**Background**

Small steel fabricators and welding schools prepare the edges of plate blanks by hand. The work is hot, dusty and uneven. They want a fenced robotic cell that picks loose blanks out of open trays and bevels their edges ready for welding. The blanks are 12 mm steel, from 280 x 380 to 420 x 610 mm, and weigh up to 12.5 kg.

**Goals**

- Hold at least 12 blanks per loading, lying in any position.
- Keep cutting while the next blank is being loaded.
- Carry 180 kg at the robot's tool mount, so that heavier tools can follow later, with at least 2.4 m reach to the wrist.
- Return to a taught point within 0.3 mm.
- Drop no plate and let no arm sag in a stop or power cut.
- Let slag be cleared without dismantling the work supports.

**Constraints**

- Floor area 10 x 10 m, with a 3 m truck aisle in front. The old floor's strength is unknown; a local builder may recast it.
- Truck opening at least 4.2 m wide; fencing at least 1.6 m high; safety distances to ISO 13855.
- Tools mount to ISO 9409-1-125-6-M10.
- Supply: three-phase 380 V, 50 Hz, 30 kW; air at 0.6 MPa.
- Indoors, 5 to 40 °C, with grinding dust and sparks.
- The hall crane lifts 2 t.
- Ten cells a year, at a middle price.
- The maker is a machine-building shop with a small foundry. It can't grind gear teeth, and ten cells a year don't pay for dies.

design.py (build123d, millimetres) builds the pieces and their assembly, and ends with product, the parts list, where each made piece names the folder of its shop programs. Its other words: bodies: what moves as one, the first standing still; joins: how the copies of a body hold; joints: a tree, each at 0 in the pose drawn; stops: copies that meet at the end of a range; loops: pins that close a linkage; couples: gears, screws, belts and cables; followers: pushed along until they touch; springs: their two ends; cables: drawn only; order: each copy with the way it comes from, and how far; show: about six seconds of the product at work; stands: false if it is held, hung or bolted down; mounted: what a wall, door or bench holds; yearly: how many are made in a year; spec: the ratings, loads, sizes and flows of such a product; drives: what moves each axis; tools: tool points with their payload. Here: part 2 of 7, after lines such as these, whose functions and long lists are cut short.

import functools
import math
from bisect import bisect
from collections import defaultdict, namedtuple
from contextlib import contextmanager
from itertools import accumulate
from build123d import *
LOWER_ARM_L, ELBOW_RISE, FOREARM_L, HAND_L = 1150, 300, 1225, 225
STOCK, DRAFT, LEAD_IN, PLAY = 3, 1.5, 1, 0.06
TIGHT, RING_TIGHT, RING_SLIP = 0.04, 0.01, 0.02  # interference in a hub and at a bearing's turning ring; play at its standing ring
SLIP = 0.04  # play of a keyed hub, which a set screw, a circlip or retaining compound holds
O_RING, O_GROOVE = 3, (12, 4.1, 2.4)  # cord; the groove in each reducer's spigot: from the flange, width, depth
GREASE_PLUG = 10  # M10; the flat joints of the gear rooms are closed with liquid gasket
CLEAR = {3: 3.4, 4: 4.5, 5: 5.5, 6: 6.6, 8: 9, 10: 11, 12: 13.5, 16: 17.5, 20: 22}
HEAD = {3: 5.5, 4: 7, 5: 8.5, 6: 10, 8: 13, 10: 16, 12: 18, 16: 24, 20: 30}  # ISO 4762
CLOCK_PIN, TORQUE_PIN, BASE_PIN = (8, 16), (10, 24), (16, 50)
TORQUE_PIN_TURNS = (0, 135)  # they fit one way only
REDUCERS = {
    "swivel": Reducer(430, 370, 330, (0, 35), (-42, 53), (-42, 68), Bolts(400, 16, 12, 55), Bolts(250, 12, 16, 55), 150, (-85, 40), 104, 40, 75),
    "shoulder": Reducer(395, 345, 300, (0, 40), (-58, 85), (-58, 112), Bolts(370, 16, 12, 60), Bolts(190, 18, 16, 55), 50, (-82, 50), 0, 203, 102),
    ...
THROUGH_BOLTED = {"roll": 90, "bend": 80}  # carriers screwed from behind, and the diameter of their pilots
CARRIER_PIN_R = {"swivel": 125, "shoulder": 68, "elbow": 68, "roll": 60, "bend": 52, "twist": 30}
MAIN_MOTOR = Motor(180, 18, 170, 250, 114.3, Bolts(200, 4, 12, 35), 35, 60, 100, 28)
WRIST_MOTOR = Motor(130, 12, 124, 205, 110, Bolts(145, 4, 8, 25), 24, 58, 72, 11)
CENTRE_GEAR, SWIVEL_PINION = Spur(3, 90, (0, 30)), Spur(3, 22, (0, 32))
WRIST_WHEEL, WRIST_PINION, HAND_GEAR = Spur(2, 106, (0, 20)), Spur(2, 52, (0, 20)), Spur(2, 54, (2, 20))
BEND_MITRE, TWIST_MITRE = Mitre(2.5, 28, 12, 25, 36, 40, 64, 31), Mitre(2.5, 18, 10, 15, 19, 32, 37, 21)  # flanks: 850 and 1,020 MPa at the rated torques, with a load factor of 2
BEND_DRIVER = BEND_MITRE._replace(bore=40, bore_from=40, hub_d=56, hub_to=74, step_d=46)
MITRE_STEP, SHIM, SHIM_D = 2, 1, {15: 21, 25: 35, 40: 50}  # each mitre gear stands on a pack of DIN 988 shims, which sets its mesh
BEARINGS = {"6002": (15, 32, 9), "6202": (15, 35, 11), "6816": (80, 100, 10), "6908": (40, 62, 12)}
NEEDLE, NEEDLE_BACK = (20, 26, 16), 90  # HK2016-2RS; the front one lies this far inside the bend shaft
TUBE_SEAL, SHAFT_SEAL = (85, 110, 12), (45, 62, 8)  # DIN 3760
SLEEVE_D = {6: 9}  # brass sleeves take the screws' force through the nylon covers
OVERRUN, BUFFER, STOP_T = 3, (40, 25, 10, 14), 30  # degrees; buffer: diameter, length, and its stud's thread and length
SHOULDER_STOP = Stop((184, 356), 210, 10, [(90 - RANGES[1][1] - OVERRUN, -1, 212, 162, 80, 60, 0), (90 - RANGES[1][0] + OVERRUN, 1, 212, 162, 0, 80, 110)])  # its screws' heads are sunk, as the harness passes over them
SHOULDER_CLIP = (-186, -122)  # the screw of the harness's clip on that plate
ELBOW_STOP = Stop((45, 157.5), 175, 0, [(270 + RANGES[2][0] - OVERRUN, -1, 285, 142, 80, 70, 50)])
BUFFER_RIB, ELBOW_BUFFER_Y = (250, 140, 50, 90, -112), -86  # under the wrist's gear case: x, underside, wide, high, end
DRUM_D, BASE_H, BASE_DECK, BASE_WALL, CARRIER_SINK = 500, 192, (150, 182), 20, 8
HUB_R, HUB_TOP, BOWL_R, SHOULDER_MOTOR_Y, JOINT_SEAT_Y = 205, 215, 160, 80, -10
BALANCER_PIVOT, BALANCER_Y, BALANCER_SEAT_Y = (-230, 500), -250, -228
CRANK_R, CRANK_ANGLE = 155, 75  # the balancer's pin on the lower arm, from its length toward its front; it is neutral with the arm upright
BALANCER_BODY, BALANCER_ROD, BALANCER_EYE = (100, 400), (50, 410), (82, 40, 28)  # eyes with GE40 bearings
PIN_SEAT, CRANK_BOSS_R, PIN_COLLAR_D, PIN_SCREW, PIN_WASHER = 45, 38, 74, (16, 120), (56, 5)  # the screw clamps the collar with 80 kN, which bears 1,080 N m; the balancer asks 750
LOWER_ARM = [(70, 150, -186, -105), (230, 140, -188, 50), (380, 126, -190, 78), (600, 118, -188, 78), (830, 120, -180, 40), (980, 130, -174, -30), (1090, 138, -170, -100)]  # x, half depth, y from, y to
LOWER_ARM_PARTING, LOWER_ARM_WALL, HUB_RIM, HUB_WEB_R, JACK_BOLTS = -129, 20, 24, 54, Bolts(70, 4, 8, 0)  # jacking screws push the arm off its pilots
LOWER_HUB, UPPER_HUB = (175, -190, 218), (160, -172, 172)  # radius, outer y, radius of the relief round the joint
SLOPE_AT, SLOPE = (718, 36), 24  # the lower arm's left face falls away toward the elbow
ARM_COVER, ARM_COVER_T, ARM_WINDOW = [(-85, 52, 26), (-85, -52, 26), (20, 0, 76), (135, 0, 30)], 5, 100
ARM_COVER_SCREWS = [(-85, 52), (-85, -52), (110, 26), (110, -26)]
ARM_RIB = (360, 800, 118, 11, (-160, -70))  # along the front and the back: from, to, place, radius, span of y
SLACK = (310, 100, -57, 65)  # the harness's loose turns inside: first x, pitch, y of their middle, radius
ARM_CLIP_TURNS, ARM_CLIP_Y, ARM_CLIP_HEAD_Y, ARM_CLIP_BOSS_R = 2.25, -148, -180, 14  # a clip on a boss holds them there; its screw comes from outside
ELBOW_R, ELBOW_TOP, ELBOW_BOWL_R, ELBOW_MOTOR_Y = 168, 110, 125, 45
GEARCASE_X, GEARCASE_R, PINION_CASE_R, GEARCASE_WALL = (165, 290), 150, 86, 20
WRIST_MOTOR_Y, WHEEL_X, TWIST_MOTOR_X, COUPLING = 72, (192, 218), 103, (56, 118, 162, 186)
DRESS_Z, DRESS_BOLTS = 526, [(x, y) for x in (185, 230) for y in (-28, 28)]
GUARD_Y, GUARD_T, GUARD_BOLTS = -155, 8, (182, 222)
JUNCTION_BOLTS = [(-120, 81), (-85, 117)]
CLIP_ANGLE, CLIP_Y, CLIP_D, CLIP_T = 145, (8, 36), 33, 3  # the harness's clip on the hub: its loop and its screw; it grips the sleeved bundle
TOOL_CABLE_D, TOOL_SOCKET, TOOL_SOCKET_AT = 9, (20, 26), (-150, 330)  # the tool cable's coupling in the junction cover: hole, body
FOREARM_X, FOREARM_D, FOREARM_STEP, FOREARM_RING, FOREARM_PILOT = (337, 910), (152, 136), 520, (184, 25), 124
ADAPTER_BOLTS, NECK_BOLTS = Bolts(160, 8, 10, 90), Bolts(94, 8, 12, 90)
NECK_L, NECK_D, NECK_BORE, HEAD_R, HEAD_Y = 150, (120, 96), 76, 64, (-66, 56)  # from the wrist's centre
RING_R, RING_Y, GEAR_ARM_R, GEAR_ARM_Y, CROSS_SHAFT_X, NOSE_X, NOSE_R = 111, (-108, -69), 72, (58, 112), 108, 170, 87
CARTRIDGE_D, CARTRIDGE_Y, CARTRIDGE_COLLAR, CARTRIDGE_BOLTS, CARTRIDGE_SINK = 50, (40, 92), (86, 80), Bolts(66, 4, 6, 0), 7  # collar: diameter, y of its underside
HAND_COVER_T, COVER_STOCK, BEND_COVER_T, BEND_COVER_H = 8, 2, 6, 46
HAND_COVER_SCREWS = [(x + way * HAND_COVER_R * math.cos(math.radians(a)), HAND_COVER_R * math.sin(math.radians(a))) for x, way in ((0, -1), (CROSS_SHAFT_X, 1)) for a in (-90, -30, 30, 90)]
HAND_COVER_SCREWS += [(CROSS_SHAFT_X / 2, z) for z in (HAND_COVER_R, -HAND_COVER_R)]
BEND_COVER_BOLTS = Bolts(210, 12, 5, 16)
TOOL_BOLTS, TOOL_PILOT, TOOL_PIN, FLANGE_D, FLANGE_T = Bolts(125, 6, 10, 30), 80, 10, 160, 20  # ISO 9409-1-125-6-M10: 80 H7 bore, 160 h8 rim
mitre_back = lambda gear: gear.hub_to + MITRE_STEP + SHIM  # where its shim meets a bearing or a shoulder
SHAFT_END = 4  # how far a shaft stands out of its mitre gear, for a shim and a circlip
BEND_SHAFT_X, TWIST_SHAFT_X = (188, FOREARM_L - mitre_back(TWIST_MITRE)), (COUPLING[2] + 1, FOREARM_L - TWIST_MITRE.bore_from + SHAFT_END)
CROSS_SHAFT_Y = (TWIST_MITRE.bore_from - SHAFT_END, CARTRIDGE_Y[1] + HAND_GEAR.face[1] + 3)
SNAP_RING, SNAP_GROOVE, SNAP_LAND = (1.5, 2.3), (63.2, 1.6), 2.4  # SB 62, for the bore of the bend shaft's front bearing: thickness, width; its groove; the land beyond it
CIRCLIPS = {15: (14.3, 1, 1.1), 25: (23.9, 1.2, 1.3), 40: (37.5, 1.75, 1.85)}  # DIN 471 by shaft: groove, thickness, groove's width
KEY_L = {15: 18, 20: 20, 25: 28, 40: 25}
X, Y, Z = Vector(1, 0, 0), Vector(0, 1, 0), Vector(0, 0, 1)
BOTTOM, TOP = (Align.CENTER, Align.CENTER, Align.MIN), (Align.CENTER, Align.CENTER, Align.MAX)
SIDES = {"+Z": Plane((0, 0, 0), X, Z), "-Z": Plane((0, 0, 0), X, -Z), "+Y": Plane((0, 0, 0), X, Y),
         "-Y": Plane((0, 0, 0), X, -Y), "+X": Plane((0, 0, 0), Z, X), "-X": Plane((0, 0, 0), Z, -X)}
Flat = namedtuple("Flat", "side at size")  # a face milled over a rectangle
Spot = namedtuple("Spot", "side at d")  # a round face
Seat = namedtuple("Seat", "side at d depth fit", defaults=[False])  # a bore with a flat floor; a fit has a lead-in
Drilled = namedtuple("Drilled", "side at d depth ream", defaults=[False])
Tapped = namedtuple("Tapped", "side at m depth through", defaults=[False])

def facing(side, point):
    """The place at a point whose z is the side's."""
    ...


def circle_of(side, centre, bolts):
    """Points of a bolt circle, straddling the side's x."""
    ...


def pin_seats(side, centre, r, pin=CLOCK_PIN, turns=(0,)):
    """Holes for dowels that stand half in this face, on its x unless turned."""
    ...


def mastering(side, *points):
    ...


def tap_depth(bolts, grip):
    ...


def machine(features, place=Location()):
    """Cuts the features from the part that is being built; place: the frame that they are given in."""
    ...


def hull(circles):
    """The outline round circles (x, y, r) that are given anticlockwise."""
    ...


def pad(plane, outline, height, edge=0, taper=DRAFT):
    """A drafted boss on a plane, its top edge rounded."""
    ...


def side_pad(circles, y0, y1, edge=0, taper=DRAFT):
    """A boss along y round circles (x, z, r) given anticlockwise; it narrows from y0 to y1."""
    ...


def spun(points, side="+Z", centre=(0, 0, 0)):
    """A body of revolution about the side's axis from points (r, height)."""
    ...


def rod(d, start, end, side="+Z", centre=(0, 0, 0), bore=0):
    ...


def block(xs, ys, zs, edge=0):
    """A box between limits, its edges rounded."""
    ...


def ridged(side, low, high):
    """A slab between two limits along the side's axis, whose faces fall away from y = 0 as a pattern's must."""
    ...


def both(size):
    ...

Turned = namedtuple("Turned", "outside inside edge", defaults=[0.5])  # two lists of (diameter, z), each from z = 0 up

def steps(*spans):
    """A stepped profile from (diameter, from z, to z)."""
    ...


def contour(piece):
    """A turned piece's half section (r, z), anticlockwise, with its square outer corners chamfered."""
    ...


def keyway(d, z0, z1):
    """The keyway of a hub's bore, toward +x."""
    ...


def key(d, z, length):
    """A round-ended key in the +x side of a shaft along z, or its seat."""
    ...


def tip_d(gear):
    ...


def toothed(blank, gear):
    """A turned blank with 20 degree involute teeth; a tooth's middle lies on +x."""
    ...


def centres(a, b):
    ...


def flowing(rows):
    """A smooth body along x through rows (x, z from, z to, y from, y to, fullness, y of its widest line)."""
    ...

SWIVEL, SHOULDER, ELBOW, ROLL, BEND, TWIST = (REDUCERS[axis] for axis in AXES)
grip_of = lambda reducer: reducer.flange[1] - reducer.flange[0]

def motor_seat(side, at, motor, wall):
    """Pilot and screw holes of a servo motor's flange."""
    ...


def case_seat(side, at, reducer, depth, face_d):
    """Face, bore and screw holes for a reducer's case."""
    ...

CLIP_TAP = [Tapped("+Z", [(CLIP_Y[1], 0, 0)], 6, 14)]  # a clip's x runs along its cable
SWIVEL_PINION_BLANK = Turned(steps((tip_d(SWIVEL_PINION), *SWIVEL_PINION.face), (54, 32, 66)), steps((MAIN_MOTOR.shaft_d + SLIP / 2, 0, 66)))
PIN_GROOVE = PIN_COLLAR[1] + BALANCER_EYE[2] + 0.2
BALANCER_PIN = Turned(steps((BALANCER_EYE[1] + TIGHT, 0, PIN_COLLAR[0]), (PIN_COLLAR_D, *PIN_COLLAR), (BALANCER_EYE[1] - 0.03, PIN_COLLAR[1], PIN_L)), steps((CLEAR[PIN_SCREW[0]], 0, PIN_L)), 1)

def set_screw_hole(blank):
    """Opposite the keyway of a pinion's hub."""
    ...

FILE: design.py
def keyed_gear(blank, teeth, holes=()):
    with BuildPart() as gear:
        add(toothed(blank, teeth))
        add(keyway(round(blank.inside[0][0]), blank.inside[0][1], blank.inside[-1][1]), mode=Mode.SUBTRACT)
        machine(holes)
    return gear.part


def make_swivel_pinion():
    return keyed_gear(SWIVEL_PINION_BLANK, SWIVEL_PINION, set_screw_hole(SWIVEL_PINION_BLANK))


def make_balancer_pin():
    groove, t, width = CIRCLIPS[BALANCER_EYE[1]]
    with BuildPart() as pin:
        add(spun(contour(BALANCER_PIN)))
        add(rod(2 * groove, PIN_GROOVE, PIN_GROOVE + width, bore=groove), mode=Mode.SUBTRACT)
    return pin.part


def horn_at(direction, side, along, beside, *back):
    """A buffer's seat on a stop plate; its z points at the lower arm."""
    return Rot(0, 0, direction) * Pos(along, side * beside, STOP_T / 2) * Rot(90 * side, 0, 0)


def under_stop(stop, reducer):
    """The case screws that hold a stop plate."""
    return [p for p in circle_of("+Z", (0, 0, STOP_T), reducer.case_bolts) if stop.sector[0] < math.degrees(math.atan2(p.Y, p.X)) % 360 < stop.sector[1]]


def stop_holes(stop, reducer):
    at, m = under_stop(stop, reducer), reducer.case_bolts.m
    return [Drilled("+Z", at, CLEAR[m], STOP_T)] + [Seat("+Z", at, HEAD[m] + 1, stop.sink)] * bool(stop.sink)


BUFFER_TAP = [Tapped("+Z", [(0, 0, 0)], BUFFER[2], BUFFER[3] + 3)]
SHOULDER_CLIP_AT = Pos(*SHOULDER_CLIP, STOP_T) * Rot(0, 0, -90) * Pos(-CLIP_Y[1], 0)


def stop_plate(stop, reducer, clips=()):
    start, end = stop.sector
    with BuildPart() as plate:
        with BuildSketch() as outline:
            Circle(stop.outer_r)
            Polygon((0, 0), *[(X * 2 * stop.outer_r).rotate(Axis.Z, start + (end - start) * k / 3) for k in range(4)], align=None, mode=Mode.INTERSECT)
            for direction, side, along, beside, root_at, root, run in stop.horns:
                tip = along + BUFFER[0] / 2 + 4
                with Locations(Rot(0, 0, direction)):
                    Polygon(*[(x, side * y) for x, y in ((-run, beside), (tip, beside), (tip, beside + 32), (root_at, beside + root), (-run, math.sqrt(stop.outer_r ** 2 - run ** 2) - 6))][::side], align=None)
            Circle(reducer.spigot_d / 2 + 1, mode=Mode.SUBTRACT)
            fillet(outline.vertices(), 8)
        extrude(amount=STOP_T)
        machine(stop_holes(stop, reducer))
        for horn in stop.horns:
            machine(BUFFER_TAP, horn_at(*horn))
        for place in clips:
            machine(CLIP_TAP, place)
    return plate.part


def make_shoulder_stop():
    return stop_plate(SHOULDER_STOP, SHOULDER, [SHOULDER_CLIP_AT])


def make_elbow_stop():
    return stop_plate(ELBOW_STOP, ELBOW)


# ================================================================ arm: lower arm
LOWER_FACE_Y, UPPER_FACE_Y = JOINT_SEAT_Y - SHOULDER.carrier[1], JOINT_SEAT_Y - ELBOW.carrier[1]
LOWER_BOLT_Y, UPPER_BOLT_Y = LOWER_FACE_Y - 28, UPPER_FACE_Y - 34
WEB_SINK = 5
CRANK_AT = (round(CRANK_R * math.cos(math.radians(CRANK_ANGLE))), -round(CRANK_R * math.sin(math.radians(CRANK_ANGLE))))
SLOPE_PLANE = Plane((SLOPE_AT[0], SLOPE_AT[1], 0), X.rotate(Axis.Z, -SLOPE), Y.rotate(Axis.Z, -SLOPE))


def carrier_seat(x, face_y, bolt_y, reducer):
    bolts, centre = reducer.carrier_bolts, lambda y: (x, y, 0)
    return [Spot("+Y", [centre(face_y + CARRIER_SINK)], reducer.spigot_d + 6), Seat("+Y", [centre(face_y + CARRIER_SINK)], reducer.carrier_d, CARRIER_SINK, True),
            Spot("-Y", [centre(bolt_y)], bolts.circle + HEAD[bolts.m] + 8),
            Drilled("-Y", circle_of("-Y", centre(bolt_y), bolts), CLEAR[bolts.m], face_y - bolt_y + 1),
            Tapped("-Y", circle_of("-Y", centre(bolt_y + WEB_SINK), JACK_BOLTS), JACK_BOLTS.m, face_y - bolt_y - 2 * WEB_SINK, True)]


LOWER_ARM_CUTS = [
    *carrier_seat(0, LOWER_FACE_Y, LOWER_BOLT_Y, SHOULDER),
    *carrier_seat(LOWER_ARM_L, UPPER_FACE_Y, UPPER_BOLT_Y, ELBOW),
    Spot("-Y", [(CRANK_AT[0], BALANCER_SEAT_Y, CRANK_AT[1])], 2 * CRANK_BOSS_R + 6),
    Seat("-Y", [(CRANK_AT[0], BALANCER_SEAT_Y, CRANK_AT[1])], BALANCER_EYE[1], PIN_SEAT, True),
    Tapped("-Y", [(CRANK_AT[0], BALANCER_SEAT_Y + PIN_SEAT, CRANK_AT[1])], PIN_SCREW[0], 37),
    mastering("+Z", (0, LOWER_ARM_PARTING - 11, LOWER_HUB[0]), (LOWER_ARM_L, LOWER_ARM_PARTING - 11, UPPER_HUB[0])),
]
LOWER_ARM_PINS = [pin_seats("+Y", (0, LOWER_FACE_Y, 0), CARRIER_PIN_R["shoulder"]), pin_seats("+Y", (LOWER_ARM_L, UPPER_FACE_Y, 0), CARRIER_PIN_R["elbow"])]
ARM_CLIP_X, ARM_CLIP_Z = SLACK[0] + SLACK[1] * ARM_CLIP_TURNS, CLIP_Y[0] - CLIP_Y[1]
ARM_CLIP_AT = facing("+Y", (ARM_CLIP_X, ARM_CLIP_Y, CLIP_Y[0])) * Rot(0, 0, 90)
ARM_CLIP_HOLES = [Spot("-Y", [(ARM_CLIP_X, ARM_CLIP_HEAD_Y, ARM_CLIP_Z)], 12), Drilled("-Y", [(ARM_CLIP_X, ARM_CLIP_HEAD_Y, ARM_CLIP_Z)], CLEAR[6], ARM_CLIP_Y - ARM_CLIP_HEAD_Y)]
ARM_COVER_TAPS = [Tapped("+Z", [(x, y, 0) for x, y in ARM_COVER_SCREWS], 6, 14)]


def above_slope(depth):
    """All that lies beyond the sloping face, or beyond a plane that far under it."""
    return SLOPE_PLANE.location * block((-200, 345), both(400), (-depth, 200))


@functools.cache
def lower_arm_body():
    with BuildPart() as arm:
        add(flowing([(x, -half, half, y0, y1, 5, LOWER_ARM_PARTING) for x, half, y0, y1 in LOWER_ARM]))
        add(above_slope(0), mode=Mode.SUBTRACT)
        start, end, place, radius, span = ARM_RIB
        add([side_pad([(start, z, radius), (end, z, radius)], LOWER_ARM_PARTING, y, 4) for z in (place, -place) for y in span])
        for x, (r, outer_y, relief_r), face_y in ((0, LOWER_HUB, LOWER_FACE_Y), (LOWER_ARM_L, UPPER_HUB, UPPER_FACE_Y)):
            top = face_y + CARRIER_SINK + STOCK
            add(side_pad([(x, 0, relief_r + 8)], 110, top - 5, 8, 2), mode=Mode.SUBTRACT)
            add(side_pad([(x, 0, r)], LOWER_ARM_PARTING, top))
            add(side_pad([(x, 0, r)], LOWER_ARM_PARTING, outer_y, 12))
        for x, r, face_y, bolt_y, reducer in ((0, LOWER_HUB[0], LOWER_FACE_Y, LOWER_BOLT_Y, SHOULDER), (LOWER_ARM_L, UPPER_HUB[0], UPPER_FACE_Y, UPPER_BOLT_Y, ELBOW)):  # both sides are dished
            add([side_pad([(x, 0, r - HUB_RIM)], -200, bolt_y - STOCK, 8, 3), side_pad([(x, 0, HUB_WEB_R)], bolt_y - 10, bolt_y + WEB_SINK, 3, 5),
                 side_pad([(x, 0, reducer.carrier_d / 2 - STOCK)], face_y + 15, face_y + STOCK, taper=3), side_pad([(x, 0, HUB_WEB_R)], face_y + 10, face_y - WEB_SINK, 3, 5)], mode=Mode.SUBTRACT)
        add([side_pad([(*CRANK_AT, CRANK_BOSS_R + 2)], LOWER_ARM_PARTING, y) for y in (BALANCER_SEAT_Y - STOCK, LOWER_ARM_PARTING + 12)])
    return arm.part


@functools.cache
def lower_arm_core():
    wall = LOWER_ARM_WALL
    with BuildPart() as core:
        add(flowing([(x, wall - half, half - wall, y0 + wall, y1 - wall, 5, -145) for x, half, y0, y1 in LOWER_ARM]))
        add(above_slope(wall + 2), mode=Mode.SUBTRACT)
        for x, (r, outer_y, relief_r), face_y, way in ((0, LOWER_HUB, LOWER_FACE_Y, 1), (LOWER_ARM_L, UPPER_HUB, UPPER_FACE_Y, -1)):
            add([side_pad([(x, 0, relief_r + 8 + wall)], 110, face_y + CARRIER_SINK - wall, taper=1), side_pad([(x, 0, r - 4)], -100, -200)], mode=Mode.SUBTRACT)
            near, far = x + way * (relief_r + 8), x + way * (relief_r + 50)
            add(side_pad([(near, 0, 44), (far, 0, 44), (x + way * (relief_r - 4), *((70, 38) if way > 0 else (58, 32)))][::way], face_y - 8, face_y + 68, 8, 2))  # the harness's way in and out
        add(side_pad([(*CRANK_AT, CRANK_BOSS_R + 4)], -100, -200), mode=Mode.SUBTRACT)
        add(side_pad([(ARM_CLIP_X, z, ARM_CLIP_BOSS_R) for z in (0, ARM_CLIP_Z)], -200, ARM_CLIP_Y, 3), mode=Mode.SUBTRACT)
        add(side_pad([(SLOPE_AT[0], 0, ARM_WINDOW / 2)], -30, SLOPE_AT[1] + 70, taper=2))
    return core.part


def crank_core():
    """The way for the pin's screw, which the tap drill opens out; with its print."""
    return spun([(0, BALANCER_SEAT_Y + PIN_SEAT - 4), (6, BALANCER_SEAT_Y + PIN_SEAT - 4), (6.5, LOWER_ARM_PARTING - 14), (15, LOWER_ARM_PARTING - 8), (16, LOWER_ARM_PARTING + 60), (0, LOWER_ARM_PARTING + 60)], "+Y", (CRANK_AT[0], 0, CRANK_AT[1]))


def make_lower_arm():
    with BuildPart() as arm:
        add(lower_arm_body())
        add([lower_arm_core(), crank_core()], mode=Mode.SUBTRACT)
        machine(LOWER_ARM_CUTS + LOWER_ARM_PINS + ARM_CLIP_HOLES)
        machine(ARM_COVER_TAPS, SLOPE_PLANE.location)
    return arm.part


BOLT_RING, NECK_RING = (220, 160, 5), (115, 72, 5)


def screw_ring(size, bolts):
    with BuildPart() as ring:  # spreads the screws' force over the aluminium
        with BuildSketch():
            Circle(size[0] / 2)
            Circle(size[1] / 2, mode=Mode.SUBTRACT)
            with Locations(*circle_of("+Z", (0, 0, 0), bolts)):
                Circle(CLEAR[bolts.m] / 2, mode=Mode.SUBTRACT)
        extrude(amount=size[2])
    return ring.part


def make_bolt_ring():
    return screw_ring(BOLT_RING, SHOULDER.carrier_bolts)


def make_neck_ring():
    return screw_ring(NECK_RING, NECK_BOLTS)


Fixing = namedtuple("Fixing", "side at m grip length kind")  # a nylon cover's screws: where their heads bear, and the cover's thickness there
sleeve_holes = lambda f: [Drilled(f.side, f.at, SLEEVE_D[f.m], f.grip)]
ARM_COVER_FIXING = Fixing("+Z", [(x, y, ARM_COVER_T) for x, y in ARM_COVER_SCREWS], 6, ARM_COVER_T, 16, "Button")


def make_arm_cover():
    with BuildPart() as cover:
        extrude(hull(ARM_COVER), ARM_COVER_T)
        chamfer(cover.faces().sort_by(Axis.Z)[-1].edges(), 2)
        add(pad(Plane.XY, hull([(0, 0, 66)]), 20, 6, 8))
        add(pad(Plane.XY, hull([(0, 0, 62)]), 16, 3, 8), mode=Mode.SUBTRACT)
        machine(sleeve_holes(ARM_COVER_FIXING))
    return cover.part


# ================================================================ arm: elbow
WRIST_MOTOR_ANGLE = math.degrees(math.asin(WRIST_MOTOR_Y / centres(WRIST_WHEEL, WRIST_PINION)))  # from upright
WRIST_MOTOR_Z = ELBOW_RISE + math.sqrt(centres(WRIST_WHEEL, WRIST_PINION) ** 2 - WRIST_MOTOR_Y ** 2)
WRIST_MOTORS_AT = {"roll": (GEARCASE_X[0], -WRIST_MOTOR_Y, WRIST_MOTOR_Z), "bend": (GEARCASE_X[0], WRIST_MOTOR_Y, WRIST_MOTOR_Z), "twist": (GEARCASE_X[0], 0, ELBOW_RISE)}
ELBOW_CUTS = [
    *case_seat("-Y", (0, JOINT_SEAT_Y, 0), ELBOW, 31, ELBOW.flange_d + 16),
    Flat("-Y", [(210, GUARD_Y, WRIST_MOTOR_Z)], (130, 70)),
    Tapped("-Y", [(x, GUARD_Y, WRIST_MOTOR_Z) for x in GUARD_BOLTS], 8, 14),
    Spot("+Y", [(0, ELBOW_TOP, 0)], 2 * ELBOW_R),
    Spot("+Y", [(0, ELBOW_MOTOR_Y, 0)], 234),
    *motor_seat("+Y", (0, ELBOW_MOTOR_Y, 0), MAIN_MOTOR, 26),
    Tapped("+Y", [(x, ELBOW_TOP, z) for x, z in JUNCTION_BOLTS], 6, 14),
    *case_seat("+X", (GEARCASE_X[1], 0, ELBOW_RISE), ROLL, 44, 2 * GEARCASE_R + 6),
    *[Spot("-X", [at], 186) for at in WRIST_MOTORS_AT.values()],
    *[cut for at in WRIST_MOTORS_AT.values() for cut in motor_seat("-X", at, WRIST_MOTOR, GEARCASE_WALL + 2)],
    Flat("+Z", [(215, 0, DRESS_Z)], (130, 200)),
    Tapped("+Z", [(x, y, DRESS_Z) for x, y in DRESS_BOLTS], 8, 15),
]


ELBOW_PLUGS = [
    Tapped("+Y", [(0, ELBOW_MOTOR_Y, z) for z in (104, -104)], GREASE_PLUG, 24, True),
    Tapped("+Y", [(215, WRIST_MOTOR_Y + PINION_CASE_R, 433)], GREASE_PLUG, 28, True),
    Tapped("+Y", [(205, GEARCASE_R + 4, ELBOW_RISE)], GREASE_PLUG, 29, True),
]
# The clip's x runs along the hub's drafted side, and its z stands on it.
CLIP_AT = Rot(0, -CLIP_ANGLE, 0) * Pos(ELBOW_R + 2, 0, 0) * Rot(0, 0, DRAFT) * Plane((0, 0, 0), Y, X).location
ELBOW_BUFFER_AT = Pos(BUFFER_RIB[0], 0, BUFFER_RIB[1]) * Rot(-DRAFT, 0, 0) * facing("-Z", (0, ELBOW_BUFFER_Y, 0))
ELBOW_PINS = [pin_seats("-Y", (0, JOINT_SEAT_Y, 0), ELBOW.case_bolts.circle / 2), pin_seats("+X", (GEARCASE_X[1], 0, ELBOW_RISE), ROLL.case_bolts.circle / 2)]
ELBOW_MARKS = [mastering("-X", (-ELBOW_R - 2, 20, 0)), mastering("+Y", (GEARCASE_X[1] - 8, GEARCASE_R, ELBOW_RISE))]


def gearcase_outline(r, pinion_r):
    return hull([(0, ELBOW_RISE, r), (WRIST_MOTOR_Y, WRIST_MOTOR_Z, pinion_r), (0, WRIST_MOTOR_Z + 4, pinion_r), (-WRIST_MOTOR_Y, WRIST_MOTOR_Z, pinion_r)])

@functools.cache
def elbow_body():
    hub, web = [(0, 0, ELBOW_R + 2)], [(20, 10, 130), (205, 35, 85), (240, 165, 45), (110, 160, 38)]
    with BuildPart() as elbow:
        add(pad(Plane.YZ.offset(GEARCASE_X[0] - 2 * STOCK), gearcase_outline(GEARCASE_R + 2, PINION_CASE_R), 114, 24, 0))
        add(ridged("+X", GEARCASE_X[0] - 5.5, GEARCASE_X[0] + 107.5), mode=Mode.INTERSECT)
        add(side_pad(hub, 0, ELBOW_TOP + STOCK))
        add(side_pad(hub, 0, JOINT_SEAT_Y - STOCK))
        add(side_pad(web, 0, 92, 8) - side_pad([(x, z, r - GEARCASE_WALL) for x, z, r in web], 100, 12, 8, 3))
        add(side_pad(web, 0, JOINT_SEAT_Y - 1))
        with BuildSketch(mode=Mode.PRIVATE) as rib:  # carries the buffer
            with Locations((BUFFER_RIB[0], BUFFER_RIB[1] + BUFFER_RIB[3] / 2)):
                RectangleRounded(*BUFFER_RIB[2:4], 8)
        add(pad(SIDES["-Y"], rib.sketch, -BUFFER_RIB[4], 4))
        add(rod(2 * GEARCASE_R, 230, GEARCASE_X[1] + STOCK, "+X", (0, 0, ELBOW_RISE)))
        add(side_pad([(0, 0, ELBOW_BOWL_R + 6)], ELBOW_TOP + 8, ELBOW_MOTOR_Y + STOCK, 5, 4), mode=Mode.SUBTRACT)
    return elbow.part


@functools.cache
def elbow_rooms():
    """The wrist's gear room with its mouth, and the elbow reducer's room."""
    gears = pad(Plane.YZ.offset(GEARCASE_X[0] + GEARCASE_WALL), gearcase_outline(GEARCASE_R - 24, PINION_CASE_R - 25), 65, 6, 0)
    bore, face = ROLL.spigot_d / 2 - STOCK, GEARCASE_X[1] + STOCK
    mouth = spun([(0, 230), (bore, 230), (bore, face), (GEARCASE_R, face), (GEARCASE_R, face + 50), (0, face + 72)], "+X", (0, 0, ELBOW_RISE))
    seat = [(0, 0, ELBOW.spigot_d / 2 - STOCK)]
    return gears + mouth, side_pad(seat, 0, 22) + side_pad(seat, 0, -60)


def make_elbow_housing():
    with BuildPart() as elbow:
        add(elbow_body())
        add(elbow_rooms(), mode=Mode.SUBTRACT)
        machine(ELBOW_CUTS + ELBOW_PLUGS + ELBOW_PINS + ELBOW_MARKS)
        machine(BUFFER_TAP, ELBOW_BUFFER_AT)
        machine(CLIP_TAP, CLIP_AT)
    return elbow.part


SPACER_L = GEARCASE_X[0] - TWIST_MOTOR_X
SPACER_CUTS = [Seat("+Z", [(0, 0, SPACER_L)], WRIST_MOTOR.pilot, 8, True), Seat("+Z", [(0, 0, SPACER_L)], 70, SPACER_L + 6),
               Drilled("+Z", circle_of("+Z", (0, 0, SPACER_L), WRIST_MOTOR.bolts), CLEAR[8], SPACER_L + 1)]
SPACER_SPIGOT = (WRIST_MOTOR.pilot - PLAY, 5)
SPACER_PLUG = [Tapped("+Y", [(0, WRIST_MOTOR.side / 2, GEARCASE_X[0] - COUPLING[1] - 13)], GREASE_PLUG, 31, True)]  # a key reaches the coupling's screw through it


def make_motor_spacer():
    with BuildPart() as spacer:
        Box(WRIST_MOTOR.side, WRIST_MOTOR.side, SPACER_L, align=BOTTOM)
        Cylinder(SPACER_SPIGOT[0] / 2, SPACER_SPIGOT[1], align=TOP)
        machine(SPACER_CUTS + SPACER_PLUG)
    return spacer.part


def make_motor_guard():
    z = WRIST_MOTOR_Z
    with BuildPart() as guard:
        with BuildSketch():
            with BuildLine():
                FilletPolyline((242, z), (-95, z), (-95, 215), radius=45)
            trace(line_width=38)
            with Locations(*[(x, z) for x in GUARD_BOLTS]):
                Circle(CLEAR[8] / 2, mode=Mode.SUBTRACT)
        extrude(amount=GUARD_T, dir=Z)
    return guard.part


JUNCTION_FOOT_T, JUNCTION_Y = 8, -35
JUNCTION_FIXING = Fixing("+Y", [(x, ELBOW_TOP + JUNCTION_FOOT_T + 2, z) for x, z in JUNCTION_BOLTS], 6, JUNCTION_FOOT_T + 2, 20, "Cap")


def make_junction_cover():
    xs, ys, zs, wall = (-228, -105), (JUNCTION_Y, ELBOW_TOP + JUNCTION_FOOT_T), (172, 392), 4
    with BuildPart() as cover:
        add(block((xs[0], xs[1] + 40), ys, zs, 36))
        add(block((xs[0] + wall, xs[1] + 36), (ys[0] + wall, ys[1] - wall), (zs[0] + wall, zs[1] - wall), 32), mode=Mode.SUBTRACT)
        add(block((xs[1], 0), both(400), (0, 500)), mode=Mode.SUBTRACT)
        add(side_pad([(*JUNCTION_BOLTS[0], 13), (*JUNCTION_BOLTS[1], 13), (-128, 235, 20), (-170, 235, 20)], ELBOW_TOP, ELBOW_TOP + JUNCTION_FOOT_T + 2, taper=0))
        add(block((-185, xs[1]), (ys[0] - 1, 75), (zs[0] - 1, zs[0] + 40)), mode=Mode.SUBTRACT)  # the harness's way in
        machine([*sleeve_holes(JUNCTION_FIXING), Drilled("-Y", [(TOOL_SOCKET_AT[0], ys[0], TOOL_SOCKET_AT[1])], TOOL_SOCKET[0], wall + 1)])
    return cover.part


WRIST_PINION_BLANK = Turned(steps((tip_d(WRIST_PINION), *WRIST_PINION.face), (44, 20, 46)), steps((WRIST_MOTOR.shaft_d + SLIP / 2, 0, 46)))
ROLL_WHEEL_BLANK = Turned(steps((tip_d(WRIST_WHEEL), *WRIST_WHEEL.face), (104, 20, 28)), steps((ROLL.input_d + SLIP, 0, 28)))
BEND_WHEEL_BLANK = Turned(steps((tip_d(WRIST_WHEEL), *WRIST_WHEEL.face), (BEND_DRIVER.step_d, 20, 26)), steps((BEND_DRIVER.bore + SLIP, 0, 26)))
HAND_GEAR_BLANK = Turned(steps((TWIST_MITRE.step_d, 0, 2), (tip_d(HAND_GEAR), *HAND_GEAR.face)), steps((TWIST_MITRE.bore + SLIP, 0, 20)))


def make_wrist_pinion():
    return keyed_gear(WRIST_PINION_BLANK, WRIST_PINION, set_screw_hole(WRIST_PINION_BLANK))


def make_roll_wheel():
    return keyed_gear(ROLL_WHEEL_BLANK, WRIST_WHEEL)


def make_bend_wheel():
    return keyed_gear(BEND_WHEEL_BLANK, WRIST_WHEEL)


def make_hand_gear():
    return keyed_gear(HAND_GEAR_BLANK, HAND_GEAR)


# ================================================================ arm: forearm and wrist
FOREARM_CUTS = [
    Spot("-X", [(FOREARM_X[0], 0, 0)], FOREARM_D[0] + 10),
    Seat("-X", [(FOREARM_X[0], 0, 0)], THROUGH_BOLTED["roll"], 8, True),
    Tapped("-X", circle_of("-X", (FOREARM_X[0], 0, 0), ROLL.carrier_bolts), 12, 28),
    Spot("+X", [(FOREARM_X[1], 0, 0)], FOREARM_RING[0] + 10),
    Seat("+X", [(FOREARM_X[1], 0, 0)], FOREARM_PILOT, 8, True),
    Tapped("+X", circle_of("+X", (FOREARM_X[1], 0, 0), ADAPTER_BOLTS), 10, 24),
]
FOREARM_PINS = [pin_seats("-X", (FOREARM_X[0], 0, 0), CARRIER_PIN_R["roll"]), pin_seats("+X", (FOREARM_X[1], 0, 0), ADAPTER_BOLTS.circle / 2)]
FOREARM_MARK = [mastering("+Y", (FOREARM_X[0] + 63, FOREARM_D[0] / 2, 0))]
FOREARM_CLIP_AT = Pos(FOREARM_X[0] + 70, 0, FOREARM_D[0] / 2 + 8)


@functools.cache
def forearm_body():
    (x0, x1), (root, tube_r), ring = FOREARM_X, (d / 2 for d in FOREARM_D), FOREARM_RING[0] / 2
    neck = x1 - FOREARM_RING[1] - 10
    with BuildPart() as forearm:
        add(spun([(0, x0 - STOCK), (root, x0 - STOCK), (root, FOREARM_STEP - 16), (root + 3, FOREARM_STEP - 13), (root + 3, FOREARM_STEP - 3), (tube_r, FOREARM_STEP + 4),
                  (tube_r, neck - 8), (tube_r + 6, neck), (ring - 3, neck + 3), (ring, neck + 6), (ring, x1 + STOCK), (0, x1 + STOCK)], "+X"))
        add(pad(Plane.XY.offset(root - 22), hull([(x0 + 32, 0, 22), (x0 + 112, 0, 20)]), 30, 5, 3))  # pad for the tool cable's clip
    return forearm.part


@functools.cache
def forearm_core():
    (x0, x1), mouth, room = FOREARM_X, THROUGH_BOLTED["roll"] / 2 - STOCK, FOREARM_D[1] / 2 - 12
    root, ring = FOREARM_D[0] / 2, FOREARM_RING[0] / 2
    return spun([(0, x0 - 70), (root, x0 - 55), (root, x0 - STOCK), (mouth, x0 - STOCK), (mouth, x0 + 45), (room + 5, x0 + 75), (room + 5, FOREARM_STEP - 30), (room, FOREARM_STEP),
                 (room, x1 + STOCK), (ring, x1 + STOCK), (ring, x1 + 55), (0, x1 + 70)], "+X")


def make_forearm():
    with BuildPart() as forearm:
        add(forearm_body())
        add(forearm_core(), mode=Mode.SUBTRACT)
        machine(FOREARM_CUTS + FOREARM_PINS + FOREARM_MARK)
        machine(CLIP_TAP, FOREARM_CLIP_AT)
    return forearm.part


ADAPTER_X, ADAPTER_FLOOR = FOREARM_X[1] - 5, 110  # its z starts at the end of its spigot; its nose carries both drive shafts into the wrist head
ADAPTER_FACE = FOREARM_L - NECK_L - ADAPTER_X
ADAPTER_GROOVE = FOREARM_L - mitre_back(BEND_DRIVER) - ADAPTER_X  # the bearing lies between a shoulder and a snap ring; the mesh is shimmed with the shaft pushed against the ring
ADAPTER_SHOULDER, ADAPTER_L = ADAPTER_GROOVE - BEARINGS["6908"][2], ADAPTER_GROOVE + SNAP_GROOVE[1] + SNAP_LAND
WRIST_ADAPTER = Turned(
    steps((FOREARM_PILOT - PLAY, 0, 5), (FOREARM_RING[0], 5, 50), (FOREARM_RING[0] - 4, 50, 95), (138, 95, 125)) + [(NECK_D[0], 145)] + steps((NECK_D[0], 145, ADAPTER_FACE), (NECK_BORE - PLAY, ADAPTER_FACE, ADAPTER_L))[1:],
    steps((NECK_RING[0] + 1, 0, ADAPTER_FLOOR), (SHAFT_SEAL[1], ADAPTER_FLOOR, ADAPTER_FLOOR + SHAFT_SEAL[2]), (50, ADAPTER_FLOOR + SHAFT_SEAL[2], ADAPTER_SHOULDER - 3), (56, ADAPTER_SHOULDER - 3, ADAPTER_SHOULDER),
          (BEARINGS["6908"][1] - 2 * RING_TIGHT, ADAPTER_SHOULDER, ADAPTER_L)), 1)
ADAPTER_HOLES = [Seat("+Z", circle_of("+Z", (0, 0, 95), ADAPTER_BOLTS), 17, 20), Drilled("+Z", circle_of("+Z", (0, 0, 95), ADAPTER_BOLTS), CLEAR[10], 91),
                 Drilled("+Z", circle_of("+Z", (0, 0, ADAPTER_FACE), NECK_BOLTS), CLEAR[12], ADAPTER_FACE - ADAPTER_FLOOR + 1),
                 pin_seats("+Z", (0, 0, ADAPTER_FACE), NECK_BOLTS.circle / 2, TORQUE_PIN, TORQUE_PIN_TURNS), pin_seats("-Z", (0, 0, 5), ADAPTER_BOLTS.circle / 2)]
ADAPTER_CLIP_AT = facing("-X", (-FOREARM_RING[0] / 2, 0, 42 - CLIP_Y[1]))


def make_wrist_adapter():
    with BuildPart() as adapter:
        add(spun(contour(WRIST_ADAPTER)))
        add(rod(SNAP_GROOVE[0], ADAPTER_GROOVE, ADAPTER_GROOVE + SNAP_GROOVE[1]), mode=Mode.SUBTRACT)
        machine(ADAPTER_HOLES)
        machine(CLIP_TAP, ADAPTER_CLIP_AT)
    return adapter.part


def cartridge_seat(x, y, depth):
    return [Seat("+Y", [(x, y, 0)], CARTRIDGE_D, depth, True), Tapped("+Y", circle_of("+Y", (x, y, 0), CARTRIDGE_BOLTS), CARTRIDGE_BOLTS.m, 13)]


facing_pins = [-turn for turn in TORQUE_PIN_TURNS]
HEAD_PINS = [pin_seats("-X", (-NECK_L, 0, 0), NECK_BOLTS.circle / 2, TORQUE_PIN, facing_pins), pin_seats("-Y", (0, HEAD_Y[0], 0), CARRIER_PIN_R["bend"], TORQUE_PIN, facing_pins)]
HEAD_CUTS = [
    Spot("-X", [(-NECK_L, 0, 0)], NECK_D[0] + 10),
    Seat("-X", [(-NECK_L, 0, 0)], NECK_BORE, ADAPTER_GROOVE - ADAPTER_FACE + 1, True),
    Tapped("-X", circle_of("-X", (-NECK_L, 0, 0), NECK_BOLTS), 12, tap_depth(NECK_BOLTS, ADAPTER_FACE - ADAPTER_FLOOR + NECK_RING[2])),
    Spot("-Y", [(0, HEAD_Y[0], 0)], 2 * HEAD_R + 10),
    Seat("-Y", [(0, HEAD_Y[0], 0)], THROUGH_BOLTED["bend"], 8, True),
    Tapped("-Y", circle_of("-Y", (0, HEAD_Y[0], 0), BEND.carrier_bolts), 10, 22),
    Spot("+Y", [(0, HEAD_Y[1], 0)], 2 * HEAD_R + 10),
    *cartridge_seat(0, HEAD_Y[1], 24),
    *HEAD_PINS,
]
HEAD_MARK = [mastering("-Z", (0, HEAD_Y[0] + 21, -HEAD_R))]
HEAD_PLUG = [Tapped("+Z", [(0, -10, HEAD_R + 1)], GREASE_PLUG, 27, True)]


@functools.cache
def wrist_head_body():
    flange, neck = (d / 2 for d in NECK_D)
    with BuildPart() as head:
        add(spun([(0, -NECK_L - STOCK), (flange, -NECK_L - STOCK), (flange, -NECK_L + 38), (neck, -NECK_L + 56), (neck, -20), (0, -20)], "+X"))
        for y in (HEAD_Y[0] - STOCK, HEAD_Y[1] + STOCK):
            add(side_pad([(0, 0, HEAD_R + 1)], 0, y))
    return head.part


@functools.cache
def wrist_head_core():
    with BuildPart() as core:
        add(spun([(0, -NECK_L - 48), (NECK_D[0] / 2, -NECK_L - 40), (NECK_D[0] / 2, -NECK_L - STOCK), (NECK_BORE / 2 - STOCK, -NECK_L - STOCK), (NECK_BORE / 2 - STOCK, -84), (NECK_BORE / 2 + 1, -80),
                  (NECK_BORE / 2 + 1, -22), (NECK_BORE / 2 - 8, -12), (0, -12)], "+X"))
        add(side_pad([(0, 0, 39.5)], 0, 34, 4))
        add(side_pad([(0, 0, 39.5)], 0, HEAD_Y[0] - 35))
    return core.part


def make_wrist_head():
    with BuildPart() as head:
        add(wrist_head_body())
        add(wrist_head_core(), mode=Mode.SUBTRACT)
        machine(HEAD_CUTS + HEAD_PLUG + HEAD_MARK)
    return head.part


HAND_PINS = [pin_seats("-Y", (0, RING_Y[0], 0), BEND.case_bolts.circle / 2), pin_seats("+X", (NOSE_X, 0, 0), TWIST.case_bolts.circle / 2)]
HAND_CUTS = [
    Flat("-Y", [(30, RING_Y[0], 0)], (310, 240)),
    *case_seat("-Y", (0, RING_Y[0], 0), BEND, 42, 0)[1:],
    Tapped("-Y", circle_of("-Y", (0, RING_Y[0], 0), BEND_COVER_BOLTS), 5, 12),
    Flat("+Y", [(CROSS_SHAFT_X / 2, GEAR_ARM_Y[1], 0)], (270, 160)),
    Spot("+Y", [(x, CARTRIDGE_COLLAR[1], 0) for x in (0, CROSS_SHAFT_X)], BEARINGS["6816"][1] + 10),
    Seat("+Y", [(0, CARTRIDGE_COLLAR[1], 0)], BEARINGS["6816"][1] + RING_SLIP, 24, True),  # the ring slides, as the reducer sets the hand's place
    *cartridge_seat(CROSS_SHAFT_X, CARTRIDGE_COLLAR[1], 68),
    *case_seat("+X", (NOSE_X, 0, 0), TWIST, 27, 2 * NOSE_R + 30),
    Seat("+X", [(NOSE_X - 27, 0, 0)], CARTRIDGE_D + 2, NOSE_X - 27 - CROSS_SHAFT_X - 4),
    *HAND_PINS,
]
HAND_HOLES = [Tapped("+Y", [(x, GEAR_ARM_Y[1], z) for x, z in HAND_COVER_SCREWS], 5, 10), mastering("-Z", (0, sum(RING_Y) / 2, -RING_R), (NOSE_X - 10, 0, -NOSE_R))]
HAND_PLUG = [Tapped("+Z", [(CROSS_SHAFT_X, -48, 35)], GREASE_PLUG, 20, True)]
GEAR_COVER_CUTS = [Flat("-Z", [(CROSS_SHAFT_X / 2, 0, 0)], (270, 160)), Drilled("-Z", [(x, z, 0) for x, z in HAND_COVER_SCREWS], CLEAR[5], HAND_COVER_T)]
BEND_COVER_HOLES = [Drilled("+Z", circle_of("+Z", (0, 0, BEND_COVER_T), BEND_COVER_BOLTS), CLEAR[5], BEND_COVER_T)]
GEAR_ARM = lambda r: [(0, 0, r), (CROSS_SHAFT_X, 0, r)]


def cheek(circles, ys):
    """One of the hand's two cheeks: a slab along y whose faces are drafted both ways from z = 0."""
    lean = 120 * math.tan(math.radians(DRAFT))
    with BuildPart(mode=Mode.PRIVATE) as slab:
        with BuildSketch(Plane.YZ):
            Polygon((ys[0], 0), (ys[0] + lean, -120), (ys[1] - lean, -120), (ys[1], 0), (ys[1] - lean, 120), (ys[0] + lean, 120), align=None)
        extrude(amount=200, both=True)
        add(side_pad(circles, ys[0] - 1, ys[1] + 1, taper=0), mode=Mode.INTERSECT)
    return slab.part


@functools.cache
def hand_body():
    with BuildPart() as hand:
        add(cheek([(0, 0, RING_R), (118, 0, 52)], (RING_Y[0] - STOCK - 2, RING_Y[1])))
        add(cheek(GEAR_ARM(GEAR_ARM_R), (GEAR_ARM_Y[0], GEAR_ARM_Y[1] + STOCK + 1)))
        add(side_pad([(CROSS_SHAFT_X, 0, 35), (135, 0, 33)], RING_Y[1] - 8, GEAR_ARM_Y[0] + 8, taper=0))
        add(spun([(0, 90), (24, 92), (70, 131), (NOSE_R, 146), (NOSE_R, NOSE_X + STOCK), (0, NOSE_X + 5)], "+X"))
    return hand.part


@functools.cache
def hand_rooms():
    """The gear pocket with the cross bore and the twist reducer's room, and the bend reducer's eye, each with its prints."""
    eye, room = BEND.spigot_d / 2 - STOCK, TWIST.spigot_d / 2 - STOCK
    gears = side_pad(GEAR_ARM(GEAR_ARM_R - 13), GEAR_ARM_Y[1] + 40, CARTRIDGE_COLLAR[1] + 3, 3, 0) + rod(CARTRIDGE_D - 2 * STOCK, -62, 90, "+Y", (CROSS_SHAFT_X, 0, 0))
    nose = spun([(0, CROSS_SHAFT_X), (21, CROSS_SHAFT_X), (21, NOSE_X - 24), (room, NOSE_X - 24), (room, NOSE_X + 45), (0, NOSE_X + 47)], "+X")
    return gears + nose + rod(BEARINGS["6816"][1] - 2 * STOCK, GEAR_ARM_Y[0] - 20, 90, "+Y"), spun([(0, RING_Y[0] - 42), (eye, RING_Y[0] - 40), (eye, RING_Y[1] + 20), (0, RING_Y[1] + 22)], "+Y")


def make_hand():
    with BuildPart() as hand:
        add(hand_body())
        add(hand_rooms(), mode=Mode.SUBTRACT)
        machine(HAND_CUTS + HAND_HOLES + HAND_PLUG)
    return hand.part


def gear_cover_body():
    with BuildPart() as cover:
        add(pad(Plane.XY.offset(-COVER_STOCK), hull(GEAR_ARM(GEAR_ARM_R)), HAND_COVER_T + COVER_STOCK))
        add(pad(Plane.XY, hull(GEAR_ARM(GEAR_ARM_R - 11)), HAND_COVER_T + 8, 6, 12))
        fillet(cover.faces().filter_by(Axis.Z).sort_by(Axis.Z)[1].inner_wires()[0].edges(), 2)
    return cover.part


def gear_cover_core():
    outline, joint = hull(GEAR_ARM(GEAR_ARM_R - 15)), Plane.XY.offset(-COVER_STOCK)
    return pad(joint, outline, HAND_COVER_T + 4, 3, 12) + pad(SIDES["-Z"].offset(COVER_STOCK), outline, 25, taper=8)


def make_gear_cover():
    with BuildPart() as cover:
        add(gear_cover_body())
        add(gear_cover_core(), mode=Mode.SUBTRACT)
        machine(GEAR_COVER_CUTS)
    return cover.part


BEND_COVER = Turned([*steps((2 * RING_R, 0, BEND_COVER_T), (200, BEND_COVER_T, BEND_COVER_H - 12)), (194, BEND_COVER_H - 4), (180, BEND_COVER_H)],
                    [(192, 0), (192, BEND_COVER_H - 14), (174, BEND_COVER_H - 5), (0, BEND_COVER_H - 5), (0, BEND_COVER_H)])


def make_bend_cover():
    with BuildPart() as cover:
        add(spun(contour(BEND_COVER)))
        machine(BEND_COVER_HOLES)
    return cover.part


CARTRIDGE_L, CARTRIDGE_FLANGE, CARTRIDGE_FOOT = (y - CARTRIDGE_Y[0] for y in (CARTRIDGE_Y[1], CARTRIDGE_COLLAR[1], HEAD_Y[1]))
cross_bearing_d, cross_bearing_w = BEARINGS["6202"][1] + RING_SLIP, BEARINGS["6202"][2] + 0.05  # the shaft has 0.1 of end play
CARTRIDGE_BORE = steps((cross_bearing_d, 0, cross_bearing_w), (30, cross_bearing_w, CARTRIDGE_L - cross_bearing_w), (cross_bearing_d, CARTRIDGE_L - cross_bearing_w, CARTRIDGE_L))
CARTRIDGE = Turned(steps((CARTRIDGE_D - RING_SLIP, 0, CARTRIDGE_FLANGE), (CARTRIDGE_COLLAR[0], CARTRIDGE_FLANGE, CARTRIDGE_L)), CARTRIDGE_BORE)
HEAD_CARTRIDGE = Turned(steps((CARTRIDGE_D - RING_SLIP, 0, CARTRIDGE_FOOT), (BEARINGS["6816"][0] + RING_TIGHT, CARTRIDGE_FOOT, CARTRIDGE_FLANGE), (CARTRIDGE_COLLAR[0], CARTRIDGE_FLANGE, CARTRIDGE_L)), CARTRIDGE_BORE)
TOOL_FLANGE = Turned(steps((FLANGE_D, 0, FLANGE_T)), steps((TWIST.carrier_d + PLAY, 0, 4), (40, 4, FLANGE_T - 8), (TOOL_PILOT, FLANGE_T - 8, FLANGE_T)), 1)
TOOL_PIN_AT = TOOL_BOLTS.circle / 2
FLANGE_PIN = Drilled("+Z", [(CARRIER_PIN_R["twist"], 0, FLANGE_T - 8)], CLOCK_PIN[0], FLANGE_T - 12, True)
FLANGE_HOLES = [Seat("+Z", circle_of("+Z", (0, 0, FLANGE_T), TWIST.carrier_bolts), 14, 9), Drilled("+Z", circle_of("+Z", (0, 0, FLANGE_T), TWIST.carrier_bolts), CLEAR[8], FLANGE_T),
                Tapped("+Z", circle_of("+Z", (0, 0, FLANGE_T), TOOL_BOLTS), 10, FLANGE_T, True), Drilled("+Z", [(TOOL_PIN_AT, 0, FLANGE_T)], TOOL_PIN, FLANGE_T, True), FLANGE_PIN]
FLANGE_MARK = [mastering("-X", (-FLANGE_D / 2, 0, FLANGE_T / 2))]
BEND_SHAFT_L, TWIST_SHAFT_L, CROSS_SHAFT_L = (b - a for a, b in (BEND_SHAFT_X, TWIST_SHAFT_X, CROSS_SHAFT_Y))
BEND_SHAFT_SHOULDERS = (WHEEL_X[1] + BEARINGS["6908"][2] - BEND_SHAFT_X[0], ADAPTER_X + ADAPTER_SHOULDER - BEND_SHAFT_X[0])
NEEDLE_SEAT, SHAFT_BORE, FRONT_NEEDLE, NOSE_BEARING = NEEDLE[1] - 0.03, 25, BEND_SHAFT_L - NEEDLE_BACK - NEEDLE[2], BEND_SHAFT_L - BEARINGS["6002"][2]
bend_journal, twist_journal = BEND_DRIVER.bore + RING_TIGHT, TWIST_MITRE.bore + RING_TIGHT
BEND_SHAFT = Turned(steps((bend_journal, 0, BEND_SHAFT_SHOULDERS[0]), (SHAFT_SEAL[0], *BEND_SHAFT_SHOULDERS), (bend_journal, BEND_SHAFT_SHOULDERS[1], BEND_SHAFT_L)),
                    steps((NEEDLE_SEAT, 0, NEEDLE[2]), (SHAFT_BORE, NEEDLE[2], FRONT_NEEDLE), (NEEDLE_SEAT, FRONT_NEEDLE, NOSE_BEARING), (BEARINGS["6002"][1] - RING_TIGHT, NOSE_BEARING, BEND_SHAFT_L)))
TWIST_SHOULDER = BEND_SHAFT_X[0] + NOSE_BEARING - TWIST_SHAFT_X[0]
TWIST_SHAFT = Turned(steps((NEEDLE[0], 0, TWIST_SHOULDER), (twist_journal, TWIST_SHOULDER, TWIST_SHAFT_L)), steps((0, 0, TWIST_SHAFT_L)))
CROSS_COLLAR = (CARTRIDGE_Y[0] + BEARINGS["6202"][2] - CROSS_SHAFT_Y[0], CARTRIDGE_Y[1] - BEARINGS["6202"][2] - CROSS_SHAFT_Y[0])
CROSS_SHAFT = Turned(steps((twist_journal, 0, CROSS_COLLAR[0]), (20, *CROSS_COLLAR), (twist_journal, CROSS_COLLAR[1], CROSS_SHAFT_L)), steps((0, 0, CROSS_SHAFT_L)))
mitre_key = lambda gear: SHAFT_END + (gear.hub_to + MITRE_STEP - gear.bore_from) / 2  # from the end of its shaft
KEY_SEATS = {"bend": ((40, sum(WHEEL_X) / 2 - BEND_SHAFT_X[0]), (40, NOSE_BEARING - 1 - KEY_L[40] / 2)), "twist": ((20, 12), (15, TWIST_SHAFT_L - mitre_key(TWIST_MITRE))),
             "cross": ((15, mitre_key(TWIST_MITRE)), (15, CROSS_SHAFT_L - 13))}  # shaft, place
GROOVES = {"bend": (40, [WHEEL_X[0] - BEND_SHAFT_X[0] - CIRCLIPS[40][2]]), "twist": (15, [TWIST_SHAFT_L - SHAFT_END + SHIM]),
           "cross": (15, [SHAFT_END - SHIM - CIRCLIPS[15][2], CROSS_SHAFT_L - 3])}  # shaft, and where each circlip's groove starts


def cartridge_holes(shape):
    """Sunk screws, and two threads to pull it out by."""
    grip, heads = CARTRIDGE_L - shape.outside[1][1], circle_of("+Z", (0, 0, CARTRIDGE_L), CARTRIDGE_BOLTS)
    return [Seat("+Z", heads, 11, CARTRIDGE_SINK), Drilled("+Z", heads, CLEAR[6], grip), Tapped("+Z", [(x, 0, CARTRIDGE_L) for x in both(CARTRIDGE_BOLTS.circle)], 6, min(grip, 12), grip <= 12)]


def bearing_sleeve(shape):
    with BuildPart() as sleeve:
        add(spun(contour(shape)))
        machine(cartridge_holes(shape))
    return sleeve.part


def make_cartridge():
    return bearing_sleeve(CARTRIDGE)


def make_head_cartridge():
    return bearing_sleeve(HEAD_CARTRIDGE)


def make_tool_flange():
    with BuildPart() as flange:
        add(spun(contour(TOOL_FLANGE)))
        machine(FLANGE_HOLES + FLANGE_MARK)
    return flange.part


def circlip_groove(d, z):
    return rod(2 * d, z, z + CIRCLIPS[d][2], bore=CIRCLIPS[d][0])


def keyed_shaft(shape, name):
    d, starts = GROOVES[name]
    with BuildPart() as shaft:
        add(spun(contour(shape)))
        add([key(size, z, KEY_L[size]) for size, z in KEY_SEATS[name]], mode=Mode.SUBTRACT)
        add([circlip_groove(d, z) for z in starts], mode=Mode.SUBTRACT)
    return shaft.part


def make_bend_shaft():
    return keyed_shaft(BEND_SHAFT, "bend")


def make_twist_shaft():
    return keyed_shaft(TWIST_SHAFT, "twist")


def make_cross_shaft():
    return keyed_shaft(CROSS_SHAFT, "cross")


# ================================================================ arm: bought units
def main_bearing(reducer):
    """A reducer's two angular contact bearings: bore, outside, width, and where each starts."""
    z0, z1 = reducer.case
    width = round(0.2 * (z1 - z0))
    return round(0.92 * reducer.carrier_d), reducer.carrier_d + 10, width, (z0 + 3, z1 - 8 - width)


def bearing_rooms(reducer):
    bore, outside, width, starts = main_bearing(reducer)
    return [rod(outside, z, z + width, bore=bore) for z in starts]


def carrier_grip(axis):
    """Where the heads of a through-bolted carrier's screws bear."""
    reducer = REDUCERS[axis]
    return reducer.carrier[0] + reducer.carrier_bolts.m


def carrier_taps(axis):
    reducer = REDUCERS[axis]
    return [] if axis in THROUGH_BOLTED else [Tapped("+Z", circle_of("+Z", (0, 0, reducer.carrier[1]), reducer.carrier_bolts), reducer.carrier_bolts.m, 2 * reducer.carrier_bolts.m, True)]


def carrier_pins(axis):
    return pin_seats("+Z", (0, 0, REDUCERS[axis].carrier[1]), CARRIER_PIN_R[axis], *(TORQUE_PIN, TORQUE_PIN_TURNS) * (axis == "bend"))

def input_collar(reducer, play=0):
    """The crank's shoulder, which keeps the input in the carrier."""
    return rod(reducer.input_d + 10 + 2 * play, -play, 12 + play, bore=reducer.hollow)


def o_ring_z(reducer):
    return O_GROOVE[0] if reducer is BEND else -O_GROOVE[0]


def mitre_shoulder(axis, play=0):
    """The step on a wrist reducer's input that takes its mitre gear's thrust."""
    if axis == "bend":
        z = -RING_Y[0] - mitre_back(BEND_MITRE)
        return rod(BEND_MITRE.step_d + 15 * bool(play), z - 4 - play, z + 3 * bool(play))
    z = CROSS_SHAFT_X + mitre_back(TWIST_MITRE) - NOSE_X
    return rod(TWIST_MITRE.step_d + 14 * bool(play), z - 6 * bool(play), z + 5 + play)


def make_reducer_case(axis):
    r = REDUCERS[axis]
    with BuildPart() as case:
        add(rod(r.spigot_d - PLAY, *r.case, bore=r.carrier_d + 0.2))
        add(rod(r.flange_d, *r.flange, bore=r.carrier_d + 0.2))
        add([*bearing_rooms(r), make_reducer_seal(axis)], mode=Mode.SUBTRACT)
        add(rod(r.spigot_d, *[o_ring_z(r) + z for z in both(O_GROOVE[1])], bore=r.spigot_d - 2 * O_GROOVE[2]), mode=Mode.SUBTRACT)
        machine([Drilled("+Z", circle_of("+Z", (0, 0, r.flange[1]), r.case_bolts), CLEAR[r.case_bolts.m], grip_of(r)), Drilled("+Z", [(r.case_bolts.circle / 2, 0, r.flange[1])], CLOCK_PIN[0], grip_of(r))])
    return case.part
